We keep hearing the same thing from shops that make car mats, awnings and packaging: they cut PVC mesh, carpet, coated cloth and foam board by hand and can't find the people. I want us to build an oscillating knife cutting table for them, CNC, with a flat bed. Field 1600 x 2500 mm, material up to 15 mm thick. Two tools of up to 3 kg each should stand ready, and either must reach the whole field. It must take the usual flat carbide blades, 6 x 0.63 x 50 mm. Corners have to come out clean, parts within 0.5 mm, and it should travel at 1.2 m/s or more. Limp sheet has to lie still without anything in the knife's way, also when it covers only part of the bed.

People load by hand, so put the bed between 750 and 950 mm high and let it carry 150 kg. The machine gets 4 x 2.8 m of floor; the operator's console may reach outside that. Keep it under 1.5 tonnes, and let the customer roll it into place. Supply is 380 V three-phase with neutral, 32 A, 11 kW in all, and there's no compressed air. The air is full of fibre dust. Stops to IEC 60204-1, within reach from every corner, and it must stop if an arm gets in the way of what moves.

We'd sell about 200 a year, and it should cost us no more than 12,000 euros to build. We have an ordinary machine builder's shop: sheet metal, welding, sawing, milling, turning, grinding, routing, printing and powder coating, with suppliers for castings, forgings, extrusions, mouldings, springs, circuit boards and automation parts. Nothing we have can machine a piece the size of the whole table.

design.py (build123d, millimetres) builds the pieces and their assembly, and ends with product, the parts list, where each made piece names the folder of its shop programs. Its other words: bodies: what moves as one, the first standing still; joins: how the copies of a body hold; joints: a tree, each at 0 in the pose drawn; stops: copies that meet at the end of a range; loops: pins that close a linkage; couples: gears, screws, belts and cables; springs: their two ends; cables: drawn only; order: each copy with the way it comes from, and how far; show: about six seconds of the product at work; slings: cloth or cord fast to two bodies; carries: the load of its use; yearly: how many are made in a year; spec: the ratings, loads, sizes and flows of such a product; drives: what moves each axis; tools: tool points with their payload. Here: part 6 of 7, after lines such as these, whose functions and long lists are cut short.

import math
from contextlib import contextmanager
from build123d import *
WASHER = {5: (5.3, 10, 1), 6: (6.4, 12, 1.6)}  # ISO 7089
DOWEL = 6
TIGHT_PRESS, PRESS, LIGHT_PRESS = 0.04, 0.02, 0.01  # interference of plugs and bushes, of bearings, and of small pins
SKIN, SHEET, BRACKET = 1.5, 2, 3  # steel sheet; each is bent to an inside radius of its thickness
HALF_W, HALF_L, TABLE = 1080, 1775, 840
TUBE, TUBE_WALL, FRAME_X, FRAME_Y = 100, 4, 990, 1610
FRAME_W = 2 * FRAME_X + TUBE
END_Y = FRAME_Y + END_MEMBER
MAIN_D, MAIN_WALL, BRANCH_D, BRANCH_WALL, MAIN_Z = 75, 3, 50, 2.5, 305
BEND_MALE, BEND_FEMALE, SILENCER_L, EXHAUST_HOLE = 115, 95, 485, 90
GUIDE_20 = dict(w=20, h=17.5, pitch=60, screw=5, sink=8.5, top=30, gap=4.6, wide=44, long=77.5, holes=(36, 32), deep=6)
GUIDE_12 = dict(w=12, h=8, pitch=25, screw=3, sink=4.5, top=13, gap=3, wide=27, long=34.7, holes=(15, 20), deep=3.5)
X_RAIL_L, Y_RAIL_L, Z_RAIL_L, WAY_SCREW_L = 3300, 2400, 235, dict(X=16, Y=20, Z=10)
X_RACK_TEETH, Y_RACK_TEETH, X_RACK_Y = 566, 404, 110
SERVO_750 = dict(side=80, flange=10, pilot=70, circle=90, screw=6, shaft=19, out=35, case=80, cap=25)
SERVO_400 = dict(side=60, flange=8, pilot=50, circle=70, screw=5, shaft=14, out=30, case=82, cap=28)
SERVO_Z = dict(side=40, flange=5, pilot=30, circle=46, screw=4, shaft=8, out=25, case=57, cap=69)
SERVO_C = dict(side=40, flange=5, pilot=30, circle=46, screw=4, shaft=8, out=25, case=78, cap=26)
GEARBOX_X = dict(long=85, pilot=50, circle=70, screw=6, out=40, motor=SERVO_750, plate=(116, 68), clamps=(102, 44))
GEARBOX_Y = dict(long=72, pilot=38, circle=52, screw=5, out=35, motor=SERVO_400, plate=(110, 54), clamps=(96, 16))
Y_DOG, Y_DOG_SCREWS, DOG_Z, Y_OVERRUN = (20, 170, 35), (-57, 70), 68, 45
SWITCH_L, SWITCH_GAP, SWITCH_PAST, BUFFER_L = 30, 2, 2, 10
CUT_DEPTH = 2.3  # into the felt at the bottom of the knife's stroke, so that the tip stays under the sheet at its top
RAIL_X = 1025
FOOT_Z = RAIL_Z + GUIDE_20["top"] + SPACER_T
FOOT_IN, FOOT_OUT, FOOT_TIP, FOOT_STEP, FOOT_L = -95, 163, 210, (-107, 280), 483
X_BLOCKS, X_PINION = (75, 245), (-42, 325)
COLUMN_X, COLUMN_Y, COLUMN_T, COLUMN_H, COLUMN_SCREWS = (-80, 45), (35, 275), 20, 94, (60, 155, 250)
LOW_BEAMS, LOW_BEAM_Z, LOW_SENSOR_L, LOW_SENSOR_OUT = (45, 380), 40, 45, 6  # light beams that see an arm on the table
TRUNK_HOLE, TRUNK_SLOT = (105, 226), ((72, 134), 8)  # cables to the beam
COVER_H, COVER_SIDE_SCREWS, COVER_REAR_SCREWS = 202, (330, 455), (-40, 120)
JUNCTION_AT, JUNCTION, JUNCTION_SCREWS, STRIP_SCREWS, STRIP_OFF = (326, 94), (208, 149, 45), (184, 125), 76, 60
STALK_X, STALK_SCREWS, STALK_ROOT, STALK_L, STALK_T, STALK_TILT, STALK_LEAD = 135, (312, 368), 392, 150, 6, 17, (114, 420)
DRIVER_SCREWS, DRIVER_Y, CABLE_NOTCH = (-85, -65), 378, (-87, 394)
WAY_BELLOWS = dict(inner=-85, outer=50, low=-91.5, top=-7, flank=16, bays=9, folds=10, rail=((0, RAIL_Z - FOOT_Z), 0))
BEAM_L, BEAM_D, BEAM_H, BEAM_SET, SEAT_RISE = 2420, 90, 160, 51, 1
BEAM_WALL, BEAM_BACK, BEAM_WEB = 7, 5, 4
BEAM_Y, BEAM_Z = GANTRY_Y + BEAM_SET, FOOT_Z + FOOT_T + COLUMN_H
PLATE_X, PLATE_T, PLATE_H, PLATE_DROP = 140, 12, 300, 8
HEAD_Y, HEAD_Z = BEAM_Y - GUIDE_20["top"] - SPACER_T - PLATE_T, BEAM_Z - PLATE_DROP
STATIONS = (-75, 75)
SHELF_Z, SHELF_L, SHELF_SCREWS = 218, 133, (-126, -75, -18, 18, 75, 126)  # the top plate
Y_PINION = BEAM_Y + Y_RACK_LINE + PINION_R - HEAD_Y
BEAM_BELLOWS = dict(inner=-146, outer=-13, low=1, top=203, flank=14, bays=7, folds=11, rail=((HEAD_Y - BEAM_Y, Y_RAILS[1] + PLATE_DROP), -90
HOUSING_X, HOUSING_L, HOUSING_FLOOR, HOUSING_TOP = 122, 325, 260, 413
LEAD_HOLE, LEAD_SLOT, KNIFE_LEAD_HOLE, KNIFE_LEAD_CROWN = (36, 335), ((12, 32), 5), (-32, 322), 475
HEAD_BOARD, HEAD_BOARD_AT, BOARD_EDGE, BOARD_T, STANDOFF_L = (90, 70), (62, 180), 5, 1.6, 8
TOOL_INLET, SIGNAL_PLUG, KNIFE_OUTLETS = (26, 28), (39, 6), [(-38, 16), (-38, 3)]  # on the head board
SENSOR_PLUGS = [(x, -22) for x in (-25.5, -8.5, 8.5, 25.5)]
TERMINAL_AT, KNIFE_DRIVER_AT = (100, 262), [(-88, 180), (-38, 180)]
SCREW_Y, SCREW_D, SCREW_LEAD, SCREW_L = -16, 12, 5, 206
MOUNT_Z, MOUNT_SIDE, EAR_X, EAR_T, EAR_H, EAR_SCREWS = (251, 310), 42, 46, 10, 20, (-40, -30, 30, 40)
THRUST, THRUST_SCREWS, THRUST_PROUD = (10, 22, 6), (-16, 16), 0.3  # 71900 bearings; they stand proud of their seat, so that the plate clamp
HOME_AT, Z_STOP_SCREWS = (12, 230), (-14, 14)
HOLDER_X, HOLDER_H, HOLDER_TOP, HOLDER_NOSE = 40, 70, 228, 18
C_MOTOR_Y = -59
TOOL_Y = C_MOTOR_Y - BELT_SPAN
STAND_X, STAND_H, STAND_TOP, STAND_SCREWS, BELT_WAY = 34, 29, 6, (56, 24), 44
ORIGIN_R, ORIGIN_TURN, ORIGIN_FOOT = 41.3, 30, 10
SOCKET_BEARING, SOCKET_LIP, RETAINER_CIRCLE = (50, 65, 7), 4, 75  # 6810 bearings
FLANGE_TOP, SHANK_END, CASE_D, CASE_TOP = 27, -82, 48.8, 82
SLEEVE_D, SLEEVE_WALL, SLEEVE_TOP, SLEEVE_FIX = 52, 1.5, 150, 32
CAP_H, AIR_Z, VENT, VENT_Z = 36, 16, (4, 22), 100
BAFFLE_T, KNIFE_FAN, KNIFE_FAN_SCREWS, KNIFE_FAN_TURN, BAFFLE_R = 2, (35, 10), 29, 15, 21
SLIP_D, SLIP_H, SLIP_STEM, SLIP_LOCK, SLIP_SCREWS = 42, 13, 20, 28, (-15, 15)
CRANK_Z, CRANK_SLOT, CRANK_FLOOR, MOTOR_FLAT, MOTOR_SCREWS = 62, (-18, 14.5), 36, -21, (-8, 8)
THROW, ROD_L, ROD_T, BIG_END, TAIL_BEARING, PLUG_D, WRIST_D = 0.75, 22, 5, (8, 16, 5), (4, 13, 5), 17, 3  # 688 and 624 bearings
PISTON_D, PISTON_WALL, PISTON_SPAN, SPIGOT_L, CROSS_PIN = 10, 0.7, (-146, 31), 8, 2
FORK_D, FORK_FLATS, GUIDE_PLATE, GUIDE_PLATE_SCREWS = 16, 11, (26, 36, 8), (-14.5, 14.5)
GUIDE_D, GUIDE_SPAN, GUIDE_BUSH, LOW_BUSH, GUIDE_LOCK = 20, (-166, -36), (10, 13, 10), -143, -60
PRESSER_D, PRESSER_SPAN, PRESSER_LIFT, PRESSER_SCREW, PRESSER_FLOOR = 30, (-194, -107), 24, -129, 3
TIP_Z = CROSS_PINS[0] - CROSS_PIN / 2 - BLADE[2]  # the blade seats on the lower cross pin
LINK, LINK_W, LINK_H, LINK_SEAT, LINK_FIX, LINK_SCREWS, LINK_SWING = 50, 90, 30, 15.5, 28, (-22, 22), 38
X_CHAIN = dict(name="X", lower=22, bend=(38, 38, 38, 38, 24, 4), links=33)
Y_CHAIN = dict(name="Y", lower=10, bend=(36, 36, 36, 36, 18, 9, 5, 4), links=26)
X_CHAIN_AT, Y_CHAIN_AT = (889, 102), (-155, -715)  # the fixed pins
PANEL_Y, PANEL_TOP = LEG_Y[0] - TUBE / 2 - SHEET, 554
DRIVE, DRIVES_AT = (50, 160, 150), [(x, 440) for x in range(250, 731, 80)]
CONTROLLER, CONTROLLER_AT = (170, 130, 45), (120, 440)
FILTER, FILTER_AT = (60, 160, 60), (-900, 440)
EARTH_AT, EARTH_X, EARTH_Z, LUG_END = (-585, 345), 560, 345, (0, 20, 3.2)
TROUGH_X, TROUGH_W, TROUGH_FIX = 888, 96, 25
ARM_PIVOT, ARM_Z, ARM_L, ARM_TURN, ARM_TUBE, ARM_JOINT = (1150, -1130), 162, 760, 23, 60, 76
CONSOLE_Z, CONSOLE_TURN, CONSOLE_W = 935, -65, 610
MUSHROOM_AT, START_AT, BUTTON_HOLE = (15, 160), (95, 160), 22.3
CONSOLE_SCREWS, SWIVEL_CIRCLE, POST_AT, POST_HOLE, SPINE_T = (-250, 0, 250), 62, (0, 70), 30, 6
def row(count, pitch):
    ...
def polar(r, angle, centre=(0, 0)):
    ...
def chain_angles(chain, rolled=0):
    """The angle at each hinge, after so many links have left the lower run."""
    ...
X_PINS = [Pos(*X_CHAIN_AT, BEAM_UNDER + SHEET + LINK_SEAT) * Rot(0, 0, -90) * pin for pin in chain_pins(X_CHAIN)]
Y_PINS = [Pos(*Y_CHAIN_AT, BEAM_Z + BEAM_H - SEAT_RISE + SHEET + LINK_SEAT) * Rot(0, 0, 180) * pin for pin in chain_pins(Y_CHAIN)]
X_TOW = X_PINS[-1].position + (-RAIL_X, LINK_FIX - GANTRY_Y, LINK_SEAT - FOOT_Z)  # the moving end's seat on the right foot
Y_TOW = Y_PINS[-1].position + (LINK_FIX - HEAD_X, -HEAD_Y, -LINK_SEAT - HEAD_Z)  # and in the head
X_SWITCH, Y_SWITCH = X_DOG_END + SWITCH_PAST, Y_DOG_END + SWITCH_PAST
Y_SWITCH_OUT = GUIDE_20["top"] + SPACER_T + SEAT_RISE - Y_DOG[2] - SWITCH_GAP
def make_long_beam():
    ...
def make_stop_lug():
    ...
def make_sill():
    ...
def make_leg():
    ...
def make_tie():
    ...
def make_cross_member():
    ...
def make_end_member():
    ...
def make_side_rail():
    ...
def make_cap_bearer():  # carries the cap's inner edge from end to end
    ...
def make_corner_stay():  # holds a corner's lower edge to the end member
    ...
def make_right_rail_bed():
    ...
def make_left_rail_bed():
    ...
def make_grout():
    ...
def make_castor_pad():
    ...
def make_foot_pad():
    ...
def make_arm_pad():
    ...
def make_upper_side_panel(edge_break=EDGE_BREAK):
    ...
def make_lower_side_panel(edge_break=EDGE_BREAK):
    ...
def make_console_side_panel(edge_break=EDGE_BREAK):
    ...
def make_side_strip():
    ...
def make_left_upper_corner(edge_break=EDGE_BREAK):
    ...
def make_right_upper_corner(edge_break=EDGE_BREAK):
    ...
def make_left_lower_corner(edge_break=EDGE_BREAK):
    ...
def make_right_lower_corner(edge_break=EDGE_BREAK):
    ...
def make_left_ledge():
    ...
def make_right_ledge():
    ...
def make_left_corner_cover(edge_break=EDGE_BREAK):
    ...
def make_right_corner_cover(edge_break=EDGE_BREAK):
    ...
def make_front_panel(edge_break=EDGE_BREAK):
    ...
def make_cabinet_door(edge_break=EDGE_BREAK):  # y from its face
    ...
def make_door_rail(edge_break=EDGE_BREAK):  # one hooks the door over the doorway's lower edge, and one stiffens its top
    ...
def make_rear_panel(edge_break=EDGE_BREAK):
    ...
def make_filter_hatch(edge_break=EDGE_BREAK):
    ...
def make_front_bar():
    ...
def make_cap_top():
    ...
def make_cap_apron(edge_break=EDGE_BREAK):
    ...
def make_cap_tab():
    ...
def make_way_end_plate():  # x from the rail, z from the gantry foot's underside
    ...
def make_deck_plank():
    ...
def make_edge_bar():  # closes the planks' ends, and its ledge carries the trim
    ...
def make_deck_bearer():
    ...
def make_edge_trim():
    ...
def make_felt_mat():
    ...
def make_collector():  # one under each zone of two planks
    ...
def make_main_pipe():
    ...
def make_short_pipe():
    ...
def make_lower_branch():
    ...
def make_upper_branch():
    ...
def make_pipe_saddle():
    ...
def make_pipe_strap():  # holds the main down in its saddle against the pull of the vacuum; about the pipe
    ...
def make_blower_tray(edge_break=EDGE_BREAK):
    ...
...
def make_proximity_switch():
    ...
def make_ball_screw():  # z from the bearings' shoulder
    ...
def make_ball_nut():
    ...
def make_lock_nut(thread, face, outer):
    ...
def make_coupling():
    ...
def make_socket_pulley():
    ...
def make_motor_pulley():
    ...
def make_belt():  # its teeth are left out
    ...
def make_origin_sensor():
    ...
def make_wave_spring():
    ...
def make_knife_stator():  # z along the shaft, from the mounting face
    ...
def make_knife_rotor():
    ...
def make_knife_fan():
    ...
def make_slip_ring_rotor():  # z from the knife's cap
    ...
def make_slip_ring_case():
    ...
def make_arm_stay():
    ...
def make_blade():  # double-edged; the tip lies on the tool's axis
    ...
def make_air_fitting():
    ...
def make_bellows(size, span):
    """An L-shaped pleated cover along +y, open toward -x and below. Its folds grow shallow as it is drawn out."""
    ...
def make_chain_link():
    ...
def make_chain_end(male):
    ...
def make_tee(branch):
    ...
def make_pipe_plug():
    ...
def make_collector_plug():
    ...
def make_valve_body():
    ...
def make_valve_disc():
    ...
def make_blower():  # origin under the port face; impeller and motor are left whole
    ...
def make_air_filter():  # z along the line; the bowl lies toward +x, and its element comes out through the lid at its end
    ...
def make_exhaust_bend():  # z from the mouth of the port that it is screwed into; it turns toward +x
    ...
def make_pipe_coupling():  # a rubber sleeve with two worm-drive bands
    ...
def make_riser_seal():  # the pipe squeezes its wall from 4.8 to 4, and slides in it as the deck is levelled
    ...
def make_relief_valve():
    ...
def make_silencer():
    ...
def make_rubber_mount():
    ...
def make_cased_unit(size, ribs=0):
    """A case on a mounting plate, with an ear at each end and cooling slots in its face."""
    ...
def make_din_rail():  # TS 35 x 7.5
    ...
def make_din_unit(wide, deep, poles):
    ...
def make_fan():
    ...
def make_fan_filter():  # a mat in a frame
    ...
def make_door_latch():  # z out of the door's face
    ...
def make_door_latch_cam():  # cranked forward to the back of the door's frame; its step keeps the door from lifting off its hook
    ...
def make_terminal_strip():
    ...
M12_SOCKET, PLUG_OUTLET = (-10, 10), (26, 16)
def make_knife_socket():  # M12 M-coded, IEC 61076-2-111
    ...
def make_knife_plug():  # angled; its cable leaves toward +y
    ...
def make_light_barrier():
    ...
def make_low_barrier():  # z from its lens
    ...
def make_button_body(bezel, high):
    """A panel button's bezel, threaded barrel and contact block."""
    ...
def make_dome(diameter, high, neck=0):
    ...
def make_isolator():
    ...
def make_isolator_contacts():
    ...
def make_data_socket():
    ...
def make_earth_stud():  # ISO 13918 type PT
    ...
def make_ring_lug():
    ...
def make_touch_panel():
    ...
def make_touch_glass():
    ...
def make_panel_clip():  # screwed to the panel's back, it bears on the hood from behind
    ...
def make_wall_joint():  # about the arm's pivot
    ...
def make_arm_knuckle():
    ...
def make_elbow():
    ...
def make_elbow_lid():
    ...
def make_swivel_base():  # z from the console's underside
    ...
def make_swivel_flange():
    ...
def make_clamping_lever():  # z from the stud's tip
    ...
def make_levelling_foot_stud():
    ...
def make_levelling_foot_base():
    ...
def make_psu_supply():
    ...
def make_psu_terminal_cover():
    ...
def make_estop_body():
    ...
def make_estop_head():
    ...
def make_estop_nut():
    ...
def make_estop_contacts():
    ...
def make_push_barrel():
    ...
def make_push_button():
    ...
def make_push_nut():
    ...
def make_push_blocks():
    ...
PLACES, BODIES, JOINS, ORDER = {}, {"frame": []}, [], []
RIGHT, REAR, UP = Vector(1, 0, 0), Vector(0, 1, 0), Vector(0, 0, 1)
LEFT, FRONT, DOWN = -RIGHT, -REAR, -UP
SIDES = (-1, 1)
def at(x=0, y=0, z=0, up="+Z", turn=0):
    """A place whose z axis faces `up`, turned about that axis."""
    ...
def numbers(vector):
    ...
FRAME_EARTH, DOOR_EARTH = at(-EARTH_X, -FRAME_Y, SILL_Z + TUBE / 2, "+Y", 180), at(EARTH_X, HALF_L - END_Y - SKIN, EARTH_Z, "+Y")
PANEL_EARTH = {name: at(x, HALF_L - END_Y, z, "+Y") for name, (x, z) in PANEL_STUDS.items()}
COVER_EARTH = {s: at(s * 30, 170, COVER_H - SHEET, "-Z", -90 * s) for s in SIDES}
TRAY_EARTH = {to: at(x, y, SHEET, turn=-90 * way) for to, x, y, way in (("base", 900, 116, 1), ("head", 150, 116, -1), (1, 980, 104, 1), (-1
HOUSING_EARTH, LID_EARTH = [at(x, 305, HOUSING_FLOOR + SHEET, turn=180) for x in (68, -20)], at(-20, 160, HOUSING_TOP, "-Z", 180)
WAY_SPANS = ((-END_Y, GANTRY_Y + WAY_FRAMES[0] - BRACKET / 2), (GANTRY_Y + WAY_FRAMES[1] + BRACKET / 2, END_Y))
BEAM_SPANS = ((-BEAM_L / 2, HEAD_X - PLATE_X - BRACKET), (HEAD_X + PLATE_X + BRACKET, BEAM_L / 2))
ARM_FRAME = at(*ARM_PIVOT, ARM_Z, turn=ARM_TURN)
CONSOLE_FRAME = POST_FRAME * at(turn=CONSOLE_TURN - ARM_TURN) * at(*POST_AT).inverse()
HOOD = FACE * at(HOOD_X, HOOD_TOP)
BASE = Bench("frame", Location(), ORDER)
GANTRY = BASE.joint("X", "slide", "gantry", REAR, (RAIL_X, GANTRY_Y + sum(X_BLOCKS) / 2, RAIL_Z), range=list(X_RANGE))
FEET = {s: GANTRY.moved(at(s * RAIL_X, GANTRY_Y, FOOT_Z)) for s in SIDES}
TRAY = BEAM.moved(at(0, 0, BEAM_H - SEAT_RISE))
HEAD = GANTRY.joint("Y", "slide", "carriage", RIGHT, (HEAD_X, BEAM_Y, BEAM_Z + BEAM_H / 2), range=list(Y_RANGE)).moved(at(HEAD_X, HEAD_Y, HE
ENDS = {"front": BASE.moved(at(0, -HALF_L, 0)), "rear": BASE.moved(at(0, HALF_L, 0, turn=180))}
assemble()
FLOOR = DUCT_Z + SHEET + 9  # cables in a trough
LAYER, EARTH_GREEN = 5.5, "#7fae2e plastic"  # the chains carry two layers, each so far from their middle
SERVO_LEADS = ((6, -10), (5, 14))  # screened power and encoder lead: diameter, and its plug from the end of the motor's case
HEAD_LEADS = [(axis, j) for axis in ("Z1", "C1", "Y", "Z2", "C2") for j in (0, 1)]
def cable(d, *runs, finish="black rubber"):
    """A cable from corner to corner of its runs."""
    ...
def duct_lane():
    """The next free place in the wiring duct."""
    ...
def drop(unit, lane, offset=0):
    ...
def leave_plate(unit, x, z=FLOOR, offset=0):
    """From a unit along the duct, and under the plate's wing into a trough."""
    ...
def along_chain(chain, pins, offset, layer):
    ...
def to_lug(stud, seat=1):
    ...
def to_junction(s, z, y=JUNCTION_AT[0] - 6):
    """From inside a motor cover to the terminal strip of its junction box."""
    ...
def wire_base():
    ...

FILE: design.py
def wire_earth():
    """From the terminal row, a lead of its own to the electrical plate, the frame, the door and each end panel."""
    over, x = EARTH_Z - LUG_END[1] - 25, 10 - TROUGH_X
    lane, plate = duct_lane(), to_lug(BASE.moved(at(0, PANEL_Y, 0, "-Y") * at(*EARTH_AT, turn=180)), 0)
    cable(5, drop("Terminal row", lane, 21), BASE.run((EARTH_AT[0], *lane)), plate, finish=EARTH_GREEN)
    frame = to_lug(BASE.moved(FRAME_EARTH))
    frame = BASE.run((*frame[0][1][:2], over)) + frame
    for k, lug in enumerate((frame, to_lug(ENDS["front"].moved(PANEL_EARTH["front"])), to_lug(ENDS["front"].moved(DOOR_EARTH)))):
        lane, along = duct_lane(), lug[0][1][0]
        cable(5, drop("Terminal row", lane, 27 + 6 * k), BASE.run((along, *lane), (along, lane[0], over)), lug, finish=EARTH_GREEN)
    cable(5, leave_plate("Terminal row", x, offset=45), BASE.run((x, END_Y - 150, FLOOR), (-EARTH_X, END_Y - 150, over)), to_lug(ENDS["rear"].moved(PANEL_EARTH["rear"])),
          finish=EARTH_GREEN)


def wire_console():
    arm, console, x = BASE.on("arm").moved(ARM_FRAME), BASE.on("console").moved(CONSOLE_FRAME), TROUGH_X + 10
    screen = console.moved(HOOD * GLASS)
    stop, start = (console.moved(FACE).run((u - 8, v - 60, -40), (u - 8, v - 19, -40)) for u, v in (MUSHROOM_AT, START_AT))
    for d, unit, offset, aside, end in ((9, "Controller", 65, 2.5, screen.run((50, 0, -110), (50, 0, -28))), (5, "Safety relay", 0, -4.5, stop)):
        y = ARM_PIVOT[1] + aside
        cable(d, leave_plate(unit, x + aside, FLOOR + 45, offset), BASE.run((x + aside, y, FLOOR + 45), (x - 100, y, FLOOR + 45), (x - 100, y, ARM_Z)),
              [("frame", [HALF_W, y, ARM_Z], numbers(RIGHT))], arm.run((aside, 0, 0), (aside, -ARM_L, 0), (aside, -ARM_L, CONSOLE_Z - ARM_Z + 50)), end)
    cable(4, screen.run((50, 15, -28), (50, 15, -90)), start, finish="grey rubber")


TRAY_Z = BEAM_Z + BEAM_H - SEAT_RISE + SHEET - FOOT_Z  # above the feet


def to_foot(unit, pole, offset, layer, level):
    """From a unit through the X chain, and up into the right foot as far as a level; gives the run and where it rises."""
    x, pin, top = X_CHAIN_AT[0] + offset, X_PINS[0].position, X_PINS[-1].position.Z - FOOT_Z - layer
    rise, y, low = (FOOT_IN - 1 + 0.7 * layer, CABLE_NOTCH[1] + 49 - offset), 400 - layer, FLOOR + 4 + layer
    run = (leave_plate(unit, x, low, pole) + BASE.run((x, y, low), (x, y, pin.Z + layer), (x, pin.Y, pin.Z + layer)) + along_chain(X_CHAIN, X_PINS, offset, layer)
           + FEET[1].run((x - RAIL_X, X_TOW.Y + 10, top), (*rise, top), (*rise, level)))
    return run, rise[1]


def to_tray(unit, pole, offset, layer, y):
    """On through the motor cover's slot, and onto the tray behind the beam."""
    level, slot, high = 138 - layer, TRUNK_HOLE[0] - 0.9 * offset, TRAY_Z + 12 + layer
    run, back = to_foot(unit, pole, offset, layer, level)
    return run + FEET[1].run((slot, back, level), (slot, y, level), (slot, y, high), (0, y, high))


def to_head(lane, layer, x):
    """From the tray through the Y chain, and on in the head's housing as far as x."""
    y, z = Y_CHAIN_AT[1] + lane, Y_PINS[0].position.Z + layer
    return GANTRY.run((Y_CHAIN_AT[0] + 100, y, z)) + along_chain(Y_CHAIN, Y_PINS, -lane, layer) + HEAD.run((x, y - HEAD_Y, Y_TOW.Z + LINK_SEAT - layer))


def to_head_motor(axis, j):
    """From the middle of the housing to a servo's power or encoder plug."""
    plug = SERVO_LEADS[j][1]
    if axis == "Y":
        z = SHELF_Z - PLATE_T + GEARBOX_Y["long"] + SERVO_400["case"] + plug
        return HEAD.run((60, 130, z), (60, Y_PINION, z), (SERVO_400["side"] / 2 + 7, Y_PINION, z))
    k = int(axis[1])
    x = STATIONS[k - 1]
    if axis[0] == "Z":
        z = MOUNT_Z[1] + SERVO_Z["case"] + plug
        return HEAD.run((x, 120, z), (x, SCREW_Y + SERVO_Z["side"] / 2 + 7, z))
    z, hole, level, y = HOLDER_TOP + STAND_H + SERVO_C["case"] + plug, x + LEAD_HOLE[0], LEAD_HOLE[1] + 8 * j, 8 * j - 18
    out, crown = x + 52 - 7 * j, 415 + 9 * j
    return (HEAD.run((hole, 120, level), (hole, y, level), (hole, y, level + 25))
            + HEAD.on(f"slide {k}").run((hole, y, crown), (out, C_MOTOR_Y, crown), (out, C_MOTOR_Y, z), (x + SERVO_C["side"] / 2 + 7, C_MOTOR_Y, z)))

def wire_gantry():
    """The outer layer of both chains takes the head's five servos their own leads; the inner one takes the rest."""
    right, socket_x, junction = FEET[1], X_PINION[0] + SERVO_750["side"] / 2 + 7, JUNCTION_AT[0] - 6
    for (axis, j), lane in zip(HEAD_LEADS, row(len(HEAD_LEADS), 7)):
        x = 89 + 0.8 * lane
        cable(SERVO_LEADS[j][0], to_tray(axis, 20 * j - 10, lane, -LAYER, 245 + lane), to_head(lane, -LAYER, x), HEAD.run((x, 195, Y_TOW.Z + LINK_SEAT + LAYER)),
              to_head_motor(axis, j))
    for j, (d, plug) in enumerate(SERVO_LEADS):
        level, y = GEARBOX_X["long"] + SERVO_750["case"] + plug, 190 + 9 * j
        run, back = to_foot("right X", 20 * j - 10, 24 - 8 * j, LAYER, level)
        cable(d + 1, run, right.run((40, back, level), (40, X_PINION[1], level), (socket_x, X_PINION[1], level)))
        cable(d + 1, to_tray("left X", 20 * j - 10, -16 - 8 * j, LAYER, y),
              FEET[-1].run((-100, y, TRAY_Z + 12), (-100, y, level), (-100, X_PINION[1], level), (-socket_x, X_PINION[1], level)))
    cable(9, to_tray("Terminal row", -21, 0, LAYER, 285), to_head(0, LAYER, TERMINAL_AT[0]), HEAD.run((TERMINAL_AT[0], Y_TOW.Y, HOUSING_FLOOR + SHEET + TERMINAL[2])))
    run, back = to_foot("Terminal row", -30, 32, LAYER, 86)
    cable(6, run, right.run((100, back, 86), (100, junction, 86)), to_junction(1, 86))
    across_beam = [to_junction(s, 102)[::-1] + FEET[s].run((s * 140, junction, 102), (s * 100, 181, 102), (s * 100, 181, TRAY_Z + 5)) for s in SIDES]
    cable(5, across_beam[0], across_beam[1][::-1])
    tray_lug = {to: to_lug(TRAY.moved(place)) for to, place in TRAY_EARTH.items()}
    housing, onward = (to_lug(HEAD.moved(place)) for place in HOUSING_EARTH)
    cable(5, to_tray("Terminal row", -39, -32, LAYER, 167), tray_lug["base"], finish=EARTH_GREEN)
    cable(5, tray_lug["head"][::-1], to_head(-10, LAYER, HOUSING_EARTH[0].position.X), housing, finish=EARTH_GREEN)
    x = LID_EARTH.position.X
    cable(5, onward[::-1], HEAD.run((x, 260, 320), (x, 317, 320), (x, 317, 400)), to_lug(HEAD.moved(LID_EARTH)), finish=EARTH_GREEN)
    for s, foot in FEET.items():
        _, y, z = COVER_EARTH[s].position + DOWN * (LUG_END[2] + 1)
        cable(5, to_lug(foot.moved(COVER_EARTH[s]))[1:], foot.run((s * 85, y, z), (s * 85, y, TRAY_Z + 6)), tray_lug[s], finish=EARTH_GREEN)
        x, z = s * (Y_SWITCH - RAIL_X), BEAM_Z + DOG_Z - FOOT_Z
        cable(3, foot.run((x, BEAM_SET + SEAT_RISE + SWITCH_L - Y_SWITCH_OUT, z), (x, 230, z), (s * 70, 230, z), (s * 70, 230, 94), (s * 70, 310, 94)), to_junction(s, 94, 310))
        sensor, x = foot.moved(at(s * STALK_X, STALK_ROOT, COVER_H) * STALK_END), s * STALK_LEAD[0]
        cable(3, sensor.run((0, -22, 8), (0, -40, 8)), foot.run((x, STALK_LEAD[1], COVER_H + 20), (x, STALK_LEAD[1], 112), (x, 335, 112)), to_junction(s, 112, 335))
        for y, wall, level in zip(LOW_BEAMS, (COLUMN_X[0] - COLUMN_T / 2, FOOT_STEP[0] - SHEET), (72, 79)):
            tail = s * (wall - LOW_SENSOR_OUT + LOW_SENSOR_L)
            cable(3, foot.run((tail, y, LOW_BEAM_Z), (s * 20, y, LOW_BEAM_Z), (s * 20, junction, LOW_BEAM_Z), (s * 20, junction, level)), to_junction(s, level))


def wire_head():
    y0, left = TERMINAL_AT[1] - TERMINAL[1] / 2, TERMINAL_AT[0] - TERMINAL[0] / 2
    board_z, board_y, top = HOUSING_FLOOR + STANDOFF_L + BOARD_T, HEAD_BOARD_AT[1] + SENSOR_PLUGS[0][1], HOUSING_FLOOR + SHEET + KNIFE_DRIVER[2]
    for d, plug in ((5, TOOL_INLET), (4, SIGNAL_PLUG)):
        x, y = (a + b for a, b in zip(HEAD_BOARD_AT, plug))
        cable(d, HEAD.run((x, y0, top + 8), (x, y, top + 8), (x, y, board_z)))
    for k, x in enumerate(STATIONS, 1):
        slide, hole = HEAD.on(f"slide {k}"), x + LEAD_HOLE[0]
        plugs, level = [HEAD_BOARD_AT[0] + u for u, _ in SENSOR_PLUGS[2 * k - 2:2 * k]], LEAD_HOLE[1] - 8
        sensor, over = polar(ORIGIN_R, ORIGIN_TURN, (x, TOOL_Y)), board_z + 18
        tied, knee = (hole, C_MOTOR_Y - 5), HOLDER_TOP + 50  # the origin sensor's lead rises tied to the C motor's, outside the circle of the air fitting
        cable(3, HEAD.run((plugs[1], board_y, board_z), (plugs[1], board_y, over), (hole, 138, over), (hole, 60, level), (hole, -26, level), (hole, -26, level + 25)),
              slide.run((hole, -26, 404), (*tied, 404), (*tied, knee), (*sensor, knee), (*sensor, HOLDER_TOP + 30)))
        home = x + HOME_AT[0]
        cable(3, HEAD.run((plugs[0], board_y, board_z), (plugs[0], board_y, over - 4), (home, 140, over - 4), (home, 55, HOME_AT[1]), (home, SWITCH_L, HOME_AT[1])))
        tool, cap, stator = HEAD.moved(at(x, TOOL_Y, HOLDER_TOP)), SLEEVE_TOP + CAP_H, CRANK_SLOT[0] + 2
        cable(3, tool.on(f"socket {k}").run((stator, *polar(13, 45, (0, CRANK_Z))), (*LEAD_NOTCH, CASE_TOP - 6), (*LEAD_NOTCH, 110), (0, 0, 130), (0, 0, cap - 14)))
        fan = polar(KNIFE_FAN[0] / 2 - 0.5, KNIFE_FAN_TURN + 180)
        cable(2, tool.on(f"socket {k}").run((*fan, CASE_TOP + BAFFLE_T + KNIFE_FAN[1]), (*fan, 110), (-5, 0, 130), (-5, 0, cap - 14)))
        # The plug sits half way down the slip ring's stroke, so that the loop rolls down with Z and stays slack.
        (aside, high), (u, v), ring_z = KNIFE_LEAD_HOLE, KNIFE_DRIVER_AT[k - 1], cap + SLIP_H / 2
        rise, back = Vector(aside, 40), PLATE_T - M12_SOCKET[1] - PLUG_OUTLET[1]
        rim, half = rise.normalized() * SLIP_D / 2, (back - TOOL_Y - rise.Y) / 2
        loop = [(slide.body, slide.point(x + aside, back - half * n, KNIFE_LEAD_CROWN - half * (n != 1)), numbers(way)) for n, way in ((2, UP), (1, REAR), (0, DOWN))]
        cable(5, tool.on(slide.body).run((rim.X, rim.Y, ring_z), (rise.X, rise.Y, ring_z)), loop, HEAD.run((x + aside, back, high + PLUG_OUTLET[0] - 10)))
        cable(5, HEAD.run((x + aside, PLATE_T - M12_SOCKET[0], high), (x + aside, 145, high), (u, v, high), (u, v, top)))
        outlet, y = (a + b for a, b in zip(HEAD_BOARD_AT, KNIFE_OUTLETS[k - 1]))
        cable(4, HEAD.run((outlet, y, board_z), (outlet, y, top + 16), (u + 8, y, top + 16), (u + 8, y, top)))
        y = y0 + 20 - 6 * k
        cable(4, HEAD.run((left, y, top + 24), (u, y, top + 24), (u, v + 20, top + 24), (u, v + 20, top)), finish="grey rubber")  # enable, speed and fault


wire_gantry()
wire_base()
wire_earth()
wire_console()
wire_head()


STRIDE = 2 * LINK  # each stride of the gantry or the carriage rolls one link of its chain over
SLIT = [(0, 0), (0, 1)]
MAT = [(0, 1), (0, 2), (1, 3), (2, 3), (3, 2), (3, 1), (3, 0), (2, -1), (1, -1), (0, 0), (0, 1)]


def table_pose(across_bed, along_bed):
    """Both axes with their chains."""
    pose = {}
    for chain, rolled in ((Y_CHAIN, across_bed), (X_CHAIN, along_bed)):
        pose[chain["name"]] = STRIDE * rolled
        for k, (drawn, now) in enumerate(zip(chain_angles(chain), chain_angles(chain, rolled)), 1):
            if k not in (chain["lower"] - 5, chain["links"]):
                pose[f"{chain['name']} chain {k}"] = now - drawn
    return pose


def cut(k, path):
    """Knife k plunges, follows the path with its edge ahead, and lifts."""
    depth = TABLE - CUT_DEPTH - (HEAD_Z + HOLDER_TOP + TIP_Z)
    headings = [math.degrees(math.atan2(b[1] - a[1], b[0] - a[0])) - 90 for a, b in zip(path, path[1:])]
    turns = [180 - -heading % 360 for heading in headings]
    turns[-1] -= 360 * (path[0] == path[-1])
    moves = [{**table_pose(*path[0]), f"Z{k}": depth, f"C{k}": turns[0], f"presser {k}": TIP_Z - PRESSER_SPAN[0] + CUT_DEPTH}]
    moves += [{**table_pose(*point), f"C{k}": turn, f"knife {k}": 720 * n} for n, (point, turn) in enumerate(zip(path[1:], turns), 1)]
    moves += [{**table_pose(*path[-1]), f"Z{k}": 0, f"C{k}": 0, f"presser {k}": 0}]
    return [{"move": move, "seconds": 0.7 if f"Z{k}" in move else 0.33, "steady": f"Z{k}" not in move} for move in moves]


def copies_of(name, piece):
    return [place * piece for place in PLACES[name]]


if __name__ == "__main__":
    assembly = Compound(children=[
        *copies_of("Sill", make_sill()),  # Sill
        *copies_of("Tie", make_tie()),  # Tie
        *copies_of("Blower tray", make_blower_tray()),  # Blower tray
        *copies_of("Leg", make_leg()),  # Leg
        *copies_of("Long beam", make_long_beam()),  # Long beam
        *copies_of("Stop lug", make_stop_lug()),  # Stop lug
        *copies_of("Side rail", make_side_rail()),  # Side rail
        *copies_of("Left rail bed", make_left_rail_bed()),  # Left rail bed
        *copies_of("Castor pad", make_castor_pad()),  # Castor pad
        *copies_of("Foot pad", make_foot_pad()),  # Foot pad
        *copies_of("Right rail bed", make_right_rail_bed()),  # Right rail bed
        *copies_of("Grout", make_grout()),  # Grout
        *copies_of("Sunk screw M5x20", make_sunk_screw(5, 20)),  # Sunk screw M5x20
        *copies_of("Sunk screw M3x8", make_sunk_screw(3, 8)),  # Sunk screw M3x8
        *copies_of("Cross member", make_cross_member()),  # Cross member
        *copies_of("Arm pad", make_arm_pad()),  # Arm pad
        *copies_of("End member", make_end_member()),  # End member
        *copies_of("Cap bearer", make_cap_bearer()),  # Cap bearer
        *copies_of("Cabinet roof", make_cabinet_roof()),  # Cabinet roof
        *copies_of("Cabinet floor", make_cabinet_floor()),  # Cabinet floor
        *copies_of("Cabinet side", make_cabinet_side()),  # Cabinet side
        *copies_of("Earth stud", make_earth_stud()),  # Earth stud
        *copies_of("Ring lug", make_ring_lug()),  # Ring lug
        *copies_of("Nut M6", make_nut(6, 10, 5.2)),  # Nut M6
        *copies_of("Castor fork", make_castor_fork()),  # Castor fork
        *copies_of("Castor wheel", make_castor_wheel()),  # Castor wheel
        *copies_of("Levelling foot", make_levelling_foot_stud()),  # Levelling foot
        *copies_of("Foot base", make_levelling_foot_base()),  # Foot base
        *copies_of("Nut M16", make_nut(16, 24, 14.8)),  # Nut M16
        *copies_of("X rail", make_rail(GUIDE_20, X_RAIL_L)),  # X rail
        *copies_of("X block", make_rail_block(GUIDE_20)),  # X block
        *copies_of("X rack", make_rack(X_RACK_TEETH)),  # X rack
        *copies_of("Buffer", make_buffer()),  # Buffer
        *copies_of("Proximity switch", make_proximity_switch()),  # Proximity switch
        *copies_of("Switch nut", make_nut(8, 13, 4)),  # Switch nut
        *copies_of("Frame grommet", make_grommet(10, 6, TUBE_WALL)),  # Frame grommet
        *copies_of("Pipe saddle", make_pipe_saddle()),  # Pipe saddle
        *copies_of("Pipe strap", make_pipe_strap()),  # Pipe strap
        *copies_of("Pipe plug", make_pipe_plug()),  # Pipe plug
        *copies_of("Reducing tee", make_tee(BRANCH_D)),  # Reducing tee
        *copies_of("Main pipe", make_main_pipe()),  # Main pipe
        *copies_of("Lower branch", make_lower_branch()),  # Lower branch
        *copies_of("Short pipe", make_short_pipe()),  # Short pipe
        *copies_of("Equal tee", make_tee(MAIN_D)),  # Equal tee
        *copies_of("Valve body", make_valve_body()),  # Valve body
        *copies_of("Valve disc", make_valve_disc()),  # Valve disc
        *copies_of("Upper branch", make_upper_branch()),  # Upper branch
        *copies_of("Pipe coupling", make_pipe_coupling()),  # Pipe coupling
        *copies_of("Rubber mount", make_rubber_mount()),  # Rubber mount
        *copies_of("Blower", make_blower()),  # Blower
        *copies_of("Silencer", make_silencer()),  # Silencer
        *copies_of("Air filter", make_air_filter()),  # Air filter
        *copies_of("Relief valve", make_relief_valve()),  # Relief valve
        *copies_of("Exhaust bend", make_exhaust_bend()),  # Exhaust bend
        *copies_of("Electrical plate", make_electrical_plate()),  # Electrical plate
        *copies_of("Clinch nut", make_clinch_nut()),  # Clinch nut
        *copies_of("Board standoff", make_ring(3, 4.2, STANDOFF_L)),  # Board standoff
        *copies_of("Relay board", make_relay_board()),  # Relay board
        *copies_of("Small servo drive", make_cased_unit(DRIVE, 4)),  # Small servo drive
        *copies_of("Large servo drive", make_cased_unit(DRIVE, 6)),  # Large servo drive
        *copies_of("Motion controller", make_cased_unit(CONTROLLER, 3)),  # Motion controller
        *copies_of("Mains filter", make_cased_unit(FILTER)),  # Mains filter
        *copies_of("DIN rail", make_din_rail()),  # DIN rail
        *copies_of("Fan", make_fan()),  # Fan
        *copies_of("Fan filter", make_fan_filter()),  # Fan filter
        *copies_of("Wiring duct", make_wiring_duct()),  # Wiring duct
        *copies_of("Power supply", make_psu_supply()),  # Power supply
        *copies_of("Supply cover", make_psu_terminal_cover()),  # Supply cover
        *copies_of("Breaker", make_din_unit(72, 76, 4)),  # Breaker
        *copies_of("Drive breaker", make_din_unit(36, 76, 2)),  # Drive breaker
        *copies_of("Supply breaker", make_din_unit(18, 76, 1)),  # Supply breaker
        *copies_of("Drive contactor", make_din_unit(45, 90, 4)),  # Drive contactor
        *copies_of("Blower starter", make_din_unit(45, 110, 4)),  # Blower starter
        *copies_of("Safety relay", make_din_unit(22.5, 115, 3)),  # Safety relay
        *copies_of("Terminal row", make_din_unit(96, 50, 16)),  # Terminal row
        *copies_of("Cabinet wing", make_cabinet_wing()),  # Cabinet wing
        *copies_of("Sill grommet", make_grommet(25, 16, TUBE_WALL)),  # Sill grommet
        *copies_of("Arm grommet", make_grommet(25, 16, HALF_W - SKIN - FRAME_W / 2 + TUBE_WALL)),  # Arm grommet
        *copies_of("Cable trough", make_cable_trough()),  # Cable trough
        *copies_of("X chain tray", make_x_chain_tray()),  # X chain tray
        *copies_of("Chain driver", make_chain_driver()),  # Chain driver
        *copies_of("X chain fixed end", make_chain_end(True)),  # X chain fixed end
        *copies_of("X chain link", make_chain_link()),  # X chain link
        *copies_of("X chain moving end", make_chain_end(False)),  # X chain moving end
        *copies_of("Deck bearer", make_deck_bearer()),  # Deck bearer
        *copies_of("Deck plank", make_deck_plank()),  # Deck plank
        *copies_of("Edge bar", make_edge_bar()),  # Edge bar
        *copies_of("Collector", make_collector()),  # Collector
        *copies_of("Collector plug", make_collector_plug()),  # Collector plug
        *copies_of("Riser seal", make_riser_seal()),  # Riser seal
        *copies_of("Jack", make_stud(10, 210)),  # Jack
        *copies_of("Nut M10", make_nut(10, 16, 8.4)),  # Nut M10
        *copies_of("Felt mat", make_felt_mat()),  # Felt mat
        *copies_of("Edge trim", make_edge_trim()),  # Edge trim
        *copies_of("Lower side panel", make_lower_side_panel()),  # Lower side panel
        *copies_of("Side strip", make_side_strip()),  # Side strip
        *copies_of("Upper side panel", make_upper_side_panel()),  # Upper side panel
        *copies_of("Console side panel", make_console_side_panel()),  # Console side panel
        *copies_of("Front panel", make_front_panel()),  # Front panel
        *copies_of("Cabinet door", make_cabinet_door()),  # Cabinet door
        *copies_of("Door rail", make_door_rail()),  # Door rail
        *copies_of("Door latch", make_door_latch()),  # Door latch
        *copies_of("Door latch nut", make_nut(22, 27, 5)),  # Door latch nut
        *copies_of("Door latch cam", make_door_latch_cam()),  # Door latch cam
        *copies_of("Front bar", make_front_bar()),  # Front bar
        *copies_of("Left lower corner", make_left_lower_corner()),  # Left lower corner
        *copies_of("Left ledge", make_left_ledge()),  # Left ledge
        *copies_of("Weld boss", make_weld_boss()),  # Weld boss
        *copies_of("Left corner cover", make_left_corner_cover()),  # Left corner cover
        *copies_of("Corner stay", make_corner_stay()),  # Corner stay
        *copies_of("Left upper corner", make_left_upper_corner()),  # Left upper corner
        *copies_of("Right lower corner", make_right_lower_corner()),  # Right lower corner
        *copies_of("Right ledge", make_right_ledge()),  # Right ledge
        *copies_of("Right corner cover", make_right_corner_cover()),  # Right corner cover
        *copies_of("Right upper corner", make_right_upper_corner()),  # Right upper corner
        *copies_of("Rear panel", make_rear_panel()),  # Rear panel
        *copies_of("Isolator", make_isolator()),  # Isolator
        *copies_of("Button nut", make_nut(22, 27, 5)),  # Button nut
        *copies_of("Data socket", make_data_socket()),  # Data socket
        *copies_of("Mains gland", make_gland(25, 17)),  # Mains gland
        *copies_of("Gland nut", make_nut(25, 32, 5)),  # Gland nut
        *copies_of("Isolator contacts", make_isolator_contacts()),  # Isolator contacts
        *copies_of("Exhaust grommet", make_grommet(EXHAUST_HOLE, MAIN_D - 2, SKIN)),  # Exhaust grommet
        *copies_of("Filter hatch", make_filter_hatch()),  # Filter hatch
        *copies_of("Block spacer", make_block_spacer()),  # Block spacer
        *copies_of("Left foot plate", make_left_foot_plate()),  # Left foot plate
        *copies_of("Column", make_column()),  # Column
        *copies_of("Dowel", make_pin(DOWEL, 16)),  # Dowel
        *copies_of("Low barrier", make_low_barrier()),  # Low barrier
        *copies_of("Barrier nut", make_nut(12, 17, 4)),  # Barrier nut
        *copies_of("X gearbox plate", make_x_gearbox_plate()),  # X gearbox plate
        *copies_of("Washer M6", make_ring(*WASHER[6])),  # Washer M6
        *copies_of("X gearbox", make_gearbox_case(GEARBOX_X)),  # X gearbox
        *copies_of("X gearbox output", make_gearbox_output(GEARBOX_X)),  # X gearbox output
        *copies_of("X gearbox input", make_gearbox_input(GEARBOX_X)),  # X gearbox input
        *copies_of("Pinion", make_pinion()),  # Pinion
        *copies_of("X stator", make_servo_stator(SERVO_750)),  # X stator
        *copies_of("X rotor", make_servo_rotor(SERVO_750)),  # X rotor
        *copies_of("X encoder", make_servo_encoder(SERVO_750)),  # X encoder
        *copies_of("Foot skirt", make_foot_skirt()),  # Foot skirt
        *copies_of("Stop dog", make_stop_dog()),  # Stop dog
        *copies_of("Left way frame", make_left_way_frame()),  # Left way frame
        *copies_of("Right way frame", make_right_way_frame()),  # Right way frame
        *copies_of("Foot gusset", make_foot_gusset()),  # Foot gusset
        *copies_of("Left red cover", make_left_red_cover()),  # Left red cover
        *copies_of("Slot backing", make_slot_backing()),  # Slot backing
        *copies_of("Way end plate", make_way_end_plate()),  # Way end plate
        *copies_of("Front way bellows", make_bellows(WAY_BELLOWS, WAY_SPANS[0])),  # Front way bellows
        *copies_of("Rear way bellows", make_bellows(WAY_BELLOWS, WAY_SPANS[1])),  # Rear way bellows
        *copies_of("Right foot plate", make_right_foot_plate()),  # Right foot plate
        *copies_of("Right red cover", make_right_red_cover()),  # Right red cover
        *copies_of("Beam", make_beam()),  # Beam
        *copies_of("Y rail", make_rail(GUIDE_20, Y_RAIL_L)),  # Y rail
        *copies_of("Y block", make_rail_block(GUIDE_20)),  # Y block
        *copies_of("Y rack", make_rack(Y_RACK_TEETH)),  # Y rack
        *copies_of("End stop", make_end_stop()),  # End stop
        *copies_of("Beam grommet", make_grommet(10, 6, BEAM_BACK)),  # Beam grommet
        *copies_of("Beam end plate", make_beam_end_plate()),  # Beam end plate
        *copies_of("Top plate", make_top_plate()),  # Top plate
        *copies_of("Y gearbox plate", make_y_gearbox_plate()),  # Y gearbox plate
        *copies_of("Washer M5", make_ring(*WASHER[5])),  # Washer M5
        *copies_of("Y gearbox", make_gearbox_case(GEARBOX_Y)),  # Y gearbox
        *copies_of("Y gearbox output", make_gearbox_output(GEARBOX_Y)),  # Y gearbox output
        *copies_of("Y gearbox input", make_gearbox_input(GEARBOX_Y)),  # Y gearbox input
        *copies_of("Y stator", make_servo_stator(SERVO_400)),  # Y stator
        *copies_of("Y rotor", make_servo_rotor(SERVO_400)),  # Y rotor
        *copies_of("Y encoder", make_servo_encoder(SERVO_400)),  # Y encoder
        *copies_of("Carriage plate", make_carriage_plate()),  # Carriage plate
        *copies_of("Z stop", make_z_stop()),  # Z stop
        *copies_of("Carriage dog", make_carriage_dog()),  # Carriage dog
        *copies_of("Pinion guard", make_pinion_guard()),  # Pinion guard
        *copies_of("Carriage cheek", make_carriage_cheek()),  # Carriage cheek
        *copies_of("Housing chain side", make_housing_chain_side()),  # Housing chain side
        *copies_of("Housing front", make_housing_front()),  # Housing front
        *copies_of("Housing back", make_housing_back()),  # Housing back
        *copies_of("Chain shelf", make_chain_shelf()),  # Chain shelf
        *copies_of("Housing side", make_housing_side()),  # Housing side
        *copies_of("Slot grommet", make_oblong_grommet(*LEAD_SLOT)),  # Slot grommet
        *copies_of("Head board", make_head_board()),  # Head board
        *copies_of("Head terminals", make_cased_unit(TERMINAL, 5)),  # Head terminals
        *copies_of("Knife driver", make_cased_unit(KNIFE_DRIVER, 4)),  # Knife driver
        *copies_of("Z rail", make_rail(GUIDE_12, Z_RAIL_L)),  # Z rail
        *copies_of("Z slide", make_z_slide()),  # Z slide
        *copies_of("Z block", make_rail_block(GUIDE_12)),  # Z block
        *copies_of("Socket block", make_socket_block()),  # Socket block
        *copies_of("Socket outer ring", make_outer_ring(*SOCKET_BEARING)),  # Socket outer ring
        *copies_of("Socket inner ring", make_inner_ring(*SOCKET_BEARING)),  # Socket inner ring
        *copies_of("Inner spacer", make_inner_spacer()),  # Inner spacer
        *copies_of("Wave spring", make_wave_spring()),  # Wave spring
        *copies_of("Bearing retainer", make_bearing_retainer()),  # Bearing retainer
        *copies_of("Tool socket", make_tool_socket()),  # Tool socket
        *copies_of("Key pin", make_pin(4, 12)),  # Key pin
        *copies_of("Socket pulley", make_socket_pulley()),  # Socket pulley
        *copies_of("Socket lock nut", make_lock_nut(SOCKET_BEARING[0], 54, 60)),  # Socket lock nut
        *copies_of("Origin sensor", make_origin_sensor()),  # Origin sensor
        *copies_of("Ball screw", make_ball_screw()),  # Ball screw
        *copies_of("Ball nut", make_ball_nut()),  # Ball nut
        *copies_of("Z mount", make_z_mount()),  # Z mount
        *copies_of("Thrust outer ring", make_outer_ring(*THRUST)),  # Thrust outer ring
        *copies_of("Thrust inner ring", make_inner_ring(*THRUST)),  # Thrust inner ring
        *copies_of("Thrust plate", make_thrust_plate()),  # Thrust plate
        *copies_of("Screw lock nut", make_lock_nut(THRUST[0], 13.5, 18)),  # Screw lock nut
        *copies_of("Coupling", make_coupling()),  # Coupling
        *copies_of("Z stator", make_servo_stator(SERVO_Z)),  # Z stator
        *copies_of("Z rotor", make_servo_rotor(SERVO_Z)),  # Z rotor
        *copies_of("Z encoder", make_servo_encoder(SERVO_Z)),  # Z encoder
        *copies_of("Motor stand", make_motor_stand()),  # Motor stand
        *copies_of("C stator", make_servo_stator(SERVO_C)),  # C stator
        *copies_of("C rotor", make_servo_rotor(SERVO_C)),  # C rotor
        *copies_of("C encoder", make_servo_encoder(SERVO_C)),  # C encoder
        *copies_of("Motor pulley", make_motor_pulley()),  # Motor pulley
        *copies_of("Belt", make_belt()),  # Belt
        *copies_of("Arm stay", make_arm_stay()),  # Arm stay
        *copies_of("Knife body", make_knife_body()),  # Knife body
        *copies_of("Guide plate", make_guide_plate()),  # Guide plate
        *copies_of("Connecting rod", make_connecting_rod()),  # Connecting rod
        *copies_of("Big end outer ring", make_outer_ring(*BIG_END)),  # Big end outer ring
        *copies_of("Big end inner ring", make_inner_ring(*BIG_END)),  # Big end inner ring
        *copies_of("Rod bush", make_ring(WRIST_D + 0.04, 6 + PRESS, ROD_T)),  # Rod bush
        *copies_of("Eccentric", make_eccentric()),  # Eccentric
        *copies_of("Piston", make_piston()),  # Piston
        *copies_of("Blade holder", make_blade_holder()),  # Blade holder
        *copies_of("Piston head", make_piston_head()),  # Piston head
        *copies_of("Cross pin", make_pin(CROSS_PIN, PISTON_D - 0.2)),  # Cross pin
        *copies_of("Wrist pin", make_pin(WRIST_D, FORK_D - 0.2)),  # Wrist pin
        *copies_of("Knife stator", make_knife_stator()),  # Knife stator
        *copies_of("Knife rotor", make_knife_rotor()),  # Knife rotor
        *copies_of("Bearing plug", make_bearing_plug()),  # Bearing plug
        *copies_of("Tail outer ring", make_outer_ring(*TAIL_BEARING)),  # Tail outer ring
        *copies_of("Tail inner ring", make_inner_ring(*TAIL_BEARING)),  # Tail inner ring
        *copies_of("Guide tube", make_guide_tube()),  # Guide tube
        *copies_of("Guide bush", make_ring(GUIDE_BUSH[0] + 0.04, GUIDE_BUSH[1] + TIGHT_PRESS, GUIDE_BUSH[2])),  # Guide bush
        *copies_of("Blade", make_blade()),  # Blade
        *copies_of("Presser spring", make_presser_spring()),  # Presser spring
        *copies_of("Presser cap", make_presser_cap()),  # Presser cap
        *copies_of("Baffle", make_baffle()),  # Baffle
        *copies_of("Knife fan", make_knife_fan()),  # Knife fan
        *copies_of("Knife sleeve", make_knife_sleeve()),  # Knife sleeve
        *copies_of("Knife cap", make_knife_cap()),  # Knife cap
        *copies_of("Slip ring rotor", make_slip_ring_rotor()),  # Slip ring rotor
        *copies_of("Slip ring case", make_slip_ring_case()),  # Slip ring case
        *copies_of("Air fitting", make_air_fitting()),  # Air fitting
        *copies_of("Torque arm", make_torque_arm()),  # Torque arm

        *copies_of("Left beam bellows", make_bellows(BEAM_BELLOWS, BEAM_SPANS[0])),  # Left beam bellows
        *copies_of("End box", make_end_box()),  # End box
        *copies_of("End box lid", make_end_box_lid()),  # End box lid
        *copies_of("Left motor cover", make_left_motor_cover()),  # Left motor cover
        *copies_of("Cover grommet", make_oblong_grommet(*TRUNK_SLOT)),  # Cover grommet
        *copies_of("Lead grommet", make_grommet(10, 6, SHEET)),  # Lead grommet
        *copies_of("Junction box", make_junction_box()),  # Junction box
        *copies_of("Lid standoff", make_nut(4, 8, JUNCTION[2])),  # Lid standoff
        *copies_of("Terminal strip", make_terminal_strip()),  # Terminal strip
        *copies_of("Box plug", make_grommet(22, 4, SKIN)),  # Box plug
        *copies_of("Junction lid", make_junction_lid()),  # Junction lid
        *copies_of("Sensor stalk", make_sensor_stalk()),  # Sensor stalk
        *copies_of("Light barrier", make_light_barrier()),  # Light barrier
        *copies_of("Right beam bellows", make_bellows(BEAM_BELLOWS, BEAM_SPANS[1])),  # Right beam bellows
        *copies_of("Right motor cover", make_right_motor_cover()),  # Right motor cover
        *copies_of("Y chain tray", make_y_chain_tray()),  # Y chain tray
        *copies_of("Edge guard", make_edge_guard()),  # Edge guard
        *copies_of("Y chain fixed end", make_chain_end(True)),  # Y chain fixed end
        *copies_of("Y chain link", make_chain_link()),  # Y chain link
        *copies_of("Y chain moving end", make_chain_end(False)),  # Y chain moving end
        *copies_of("Housing lid", make_housing_lid()),  # Housing lid
        *copies_of("Knife socket", make_knife_socket()),  # Knife socket
        *copies_of("Knife socket nut", make_nut(16, 19, 3)),  # Knife socket nut
        *copies_of("Knife plug", make_knife_plug()),  # Knife plug
        *copies_of("Cap top", make_cap_top()),  # Cap top
        *copies_of("Cap apron", make_cap_apron()),  # Cap apron
        *copies_of("Cap tab", make_cap_tab()),  # Cap tab
        *copies_of("Corner stop", make_button_body(90, 10)),  # Corner stop
        *copies_of("Corner stop head", make_dome(82, 28)),  # Corner stop head
        *copies_of("Wall joint", make_wall_joint()),  # Wall joint
        *copies_of("Arm knuckle", make_arm_knuckle()),  # Arm knuckle
        *copies_of("Clamping lever", make_clamping_lever()),  # Clamping lever
        *copies_of("Console arm", make_console_arm()),  # Console arm
        *copies_of("Elbow", make_elbow()),  # Elbow
        *copies_of("Elbow lid", make_elbow_lid()),  # Elbow lid
        *copies_of("Console post", make_console_post()),  # Console post
        *copies_of("Swivel base", make_swivel_base()),  # Swivel base
        *copies_of("Swivel flange", make_swivel_flange()),  # Swivel flange
        *copies_of("Console floor", make_console_floor()),  # Console floor
        *copies_of("Console spine", make_console_spine()),  # Console spine
        *copies_of("Console face", make_console_face()),  # Console face
        *copies_of("Console side", make_console_side()),  # Console side
        *copies_of("Hood cheek", make_hood_cheek()),  # Hood cheek
        *copies_of("Screen hood", make_screen_hood()),  # Screen hood
        *copies_of("Console grommet", make_grommet(POST_HOLE, 22, SHEET + SPINE_T)),  # Console grommet
        *copies_of("Touch panel", make_touch_panel()),  # Touch panel
        *copies_of("Touch glass", make_touch_glass()),  # Touch glass
        *copies_of("Panel clip", make_panel_clip()),  # Panel clip
        *copies_of("Stop ring", make_ring(30, 52, 0.5)),  # Stop ring
        *copies_of("Console stop", make_estop_body()),  # Console stop
        *copies_of("Console stop head", make_estop_head()),  # Console stop head
        *copies_of("Console stop nut", make_estop_nut()),  # Console stop nut
        *copies_of("Console stop contacts", make_estop_contacts()),  # Console stop contacts
        *copies_of("Start button", make_push_barrel()),  # Start button
        *copies_of("Start button head", make_push_button()),  # Start button head
        *copies_of("Start button nut", make_push_nut()),  # Start button nut
        *copies_of("Start button contacts", make_push_blocks()),  # Start button contacts
        *copies_of("Console back", make_console_back()),  # Console back
        *copies_of("Button screw M3x6", make_button_screw(3, 6)),  # Button screw M3x6
        *copies_of("Button screw M3x8", make_button_screw(3, 8)),  # Button screw M3x8
        *copies_of("Button screw M4x5", make_button_screw(4, 5)),  # Button screw M4x5
        *copies_of("Button screw M4x8", make_button_screw(4, 8)),  # Button screw M4x8
        *copies_of("Button screw M4x10", make_button_screw(4, 10)),  # Button screw M4x10
        *copies_of("Button screw M4x12", make_button_screw(4, 12)),  # Button screw M4x12
        *copies_of("Button screw M4x16", make_button_screw(4, 16)),  # Button screw M4x16
        *copies_of("Button screw M5x12", make_button_screw(5, 12)),  # Button screw M5x12
        *copies_of("Button screw M5x16", make_button_screw(5, 16)),  # Button screw M5x16
        *copies_of("Screw M3x4", make_cap_screw(3, 4)),  # Screw M3x4
        *copies_of("Screw M3x8", make_cap_screw(3, 8)),  # Screw M3x8
        *copies_of("Screw M3x10", make_cap_screw(3, 10)),  # Screw M3x10
        *copies_of("Screw M3x12", make_cap_screw(3, 12)),  # Screw M3x12
        *copies_of("Screw M3x16", make_cap_screw(3, 16)),  # Screw M3x16
        *copies_of("Screw M4x10", make_cap_screw(4, 10)),  # Screw M4x10
        *copies_of("Screw M4x20", make_cap_screw(4, 20)),  # Screw M4x20
        *copies_of("Screw M4x25", make_cap_screw(4, 25)),  # Screw M4x25
        *copies_of("Screw M4x30", make_cap_screw(4, 30)),  # Screw M4x30
        *copies_of("Screw M5x12", make_cap_screw(5, 12)),  # Screw M5x12
        *copies_of("Screw M5x16", make_cap_screw(5, 16)),  # Screw M5x16
        *copies_of("Screw M5x20", make_cap_screw(5, 20)),  # Screw M5x20
        *copies_of("Screw M5x25", make_cap_screw(5, 25)),  # Screw M5x25
        *copies_of("Screw M5x30", make_cap_screw(5, 30)),  # Screw M5x30
        *copies_of("Screw M5x40", make_cap_screw(5, 40)),  # Screw M5x40
        *copies_of("Screw M6x12", make_cap_screw(6, 12)),  # Screw M6x12
        *copies_of("Screw M6x16", make_cap_screw(6, 16)),  # Screw M6x16
        *copies_of("Screw M6x20", make_cap_screw(6, 20)),  # Screw M6x20
        *copies_of("Screw M6x30", make_cap_screw(6, 30)),  # Screw M6x30
        *copies_of("Screw M8x16", make_cap_screw(8, 16)),  # Screw M8x16
        *copies_of("Screw M8x20", make_cap_screw(8, 20)),  # Screw M8x20
        *copies_of("Screw M8x25", make_cap_screw(8, 25)),  # Screw M8x25
        *copies_of("Set screw M3x4", make_set_screw(3, 4)),  # Set screw M3x4
        *copies_of("Set screw M4x6", make_set_screw(4, 6)),  # Set screw M4x6
        *copies_of("Set screw M4x8", make_set_screw(4, 8)),  # Set screw M4x8
        *copies_of("Set screw M5x8", make_set_screw(5, 8)),  # Set screw M5x8
        *copies_of("Set screw M6x10", make_set_screw(6, 10)),  # Set screw M6x10
        *copies_of("Set screw M8x8", make_set_screw(8, 8)),  # Set screw M8x8
        *copies_of("White screw M4x8", make_button_screw(4, 8)),  # White screw M4x8
    ])

product = {
    "name": "Oscillating knife cutting table",
    "yearly": 200,
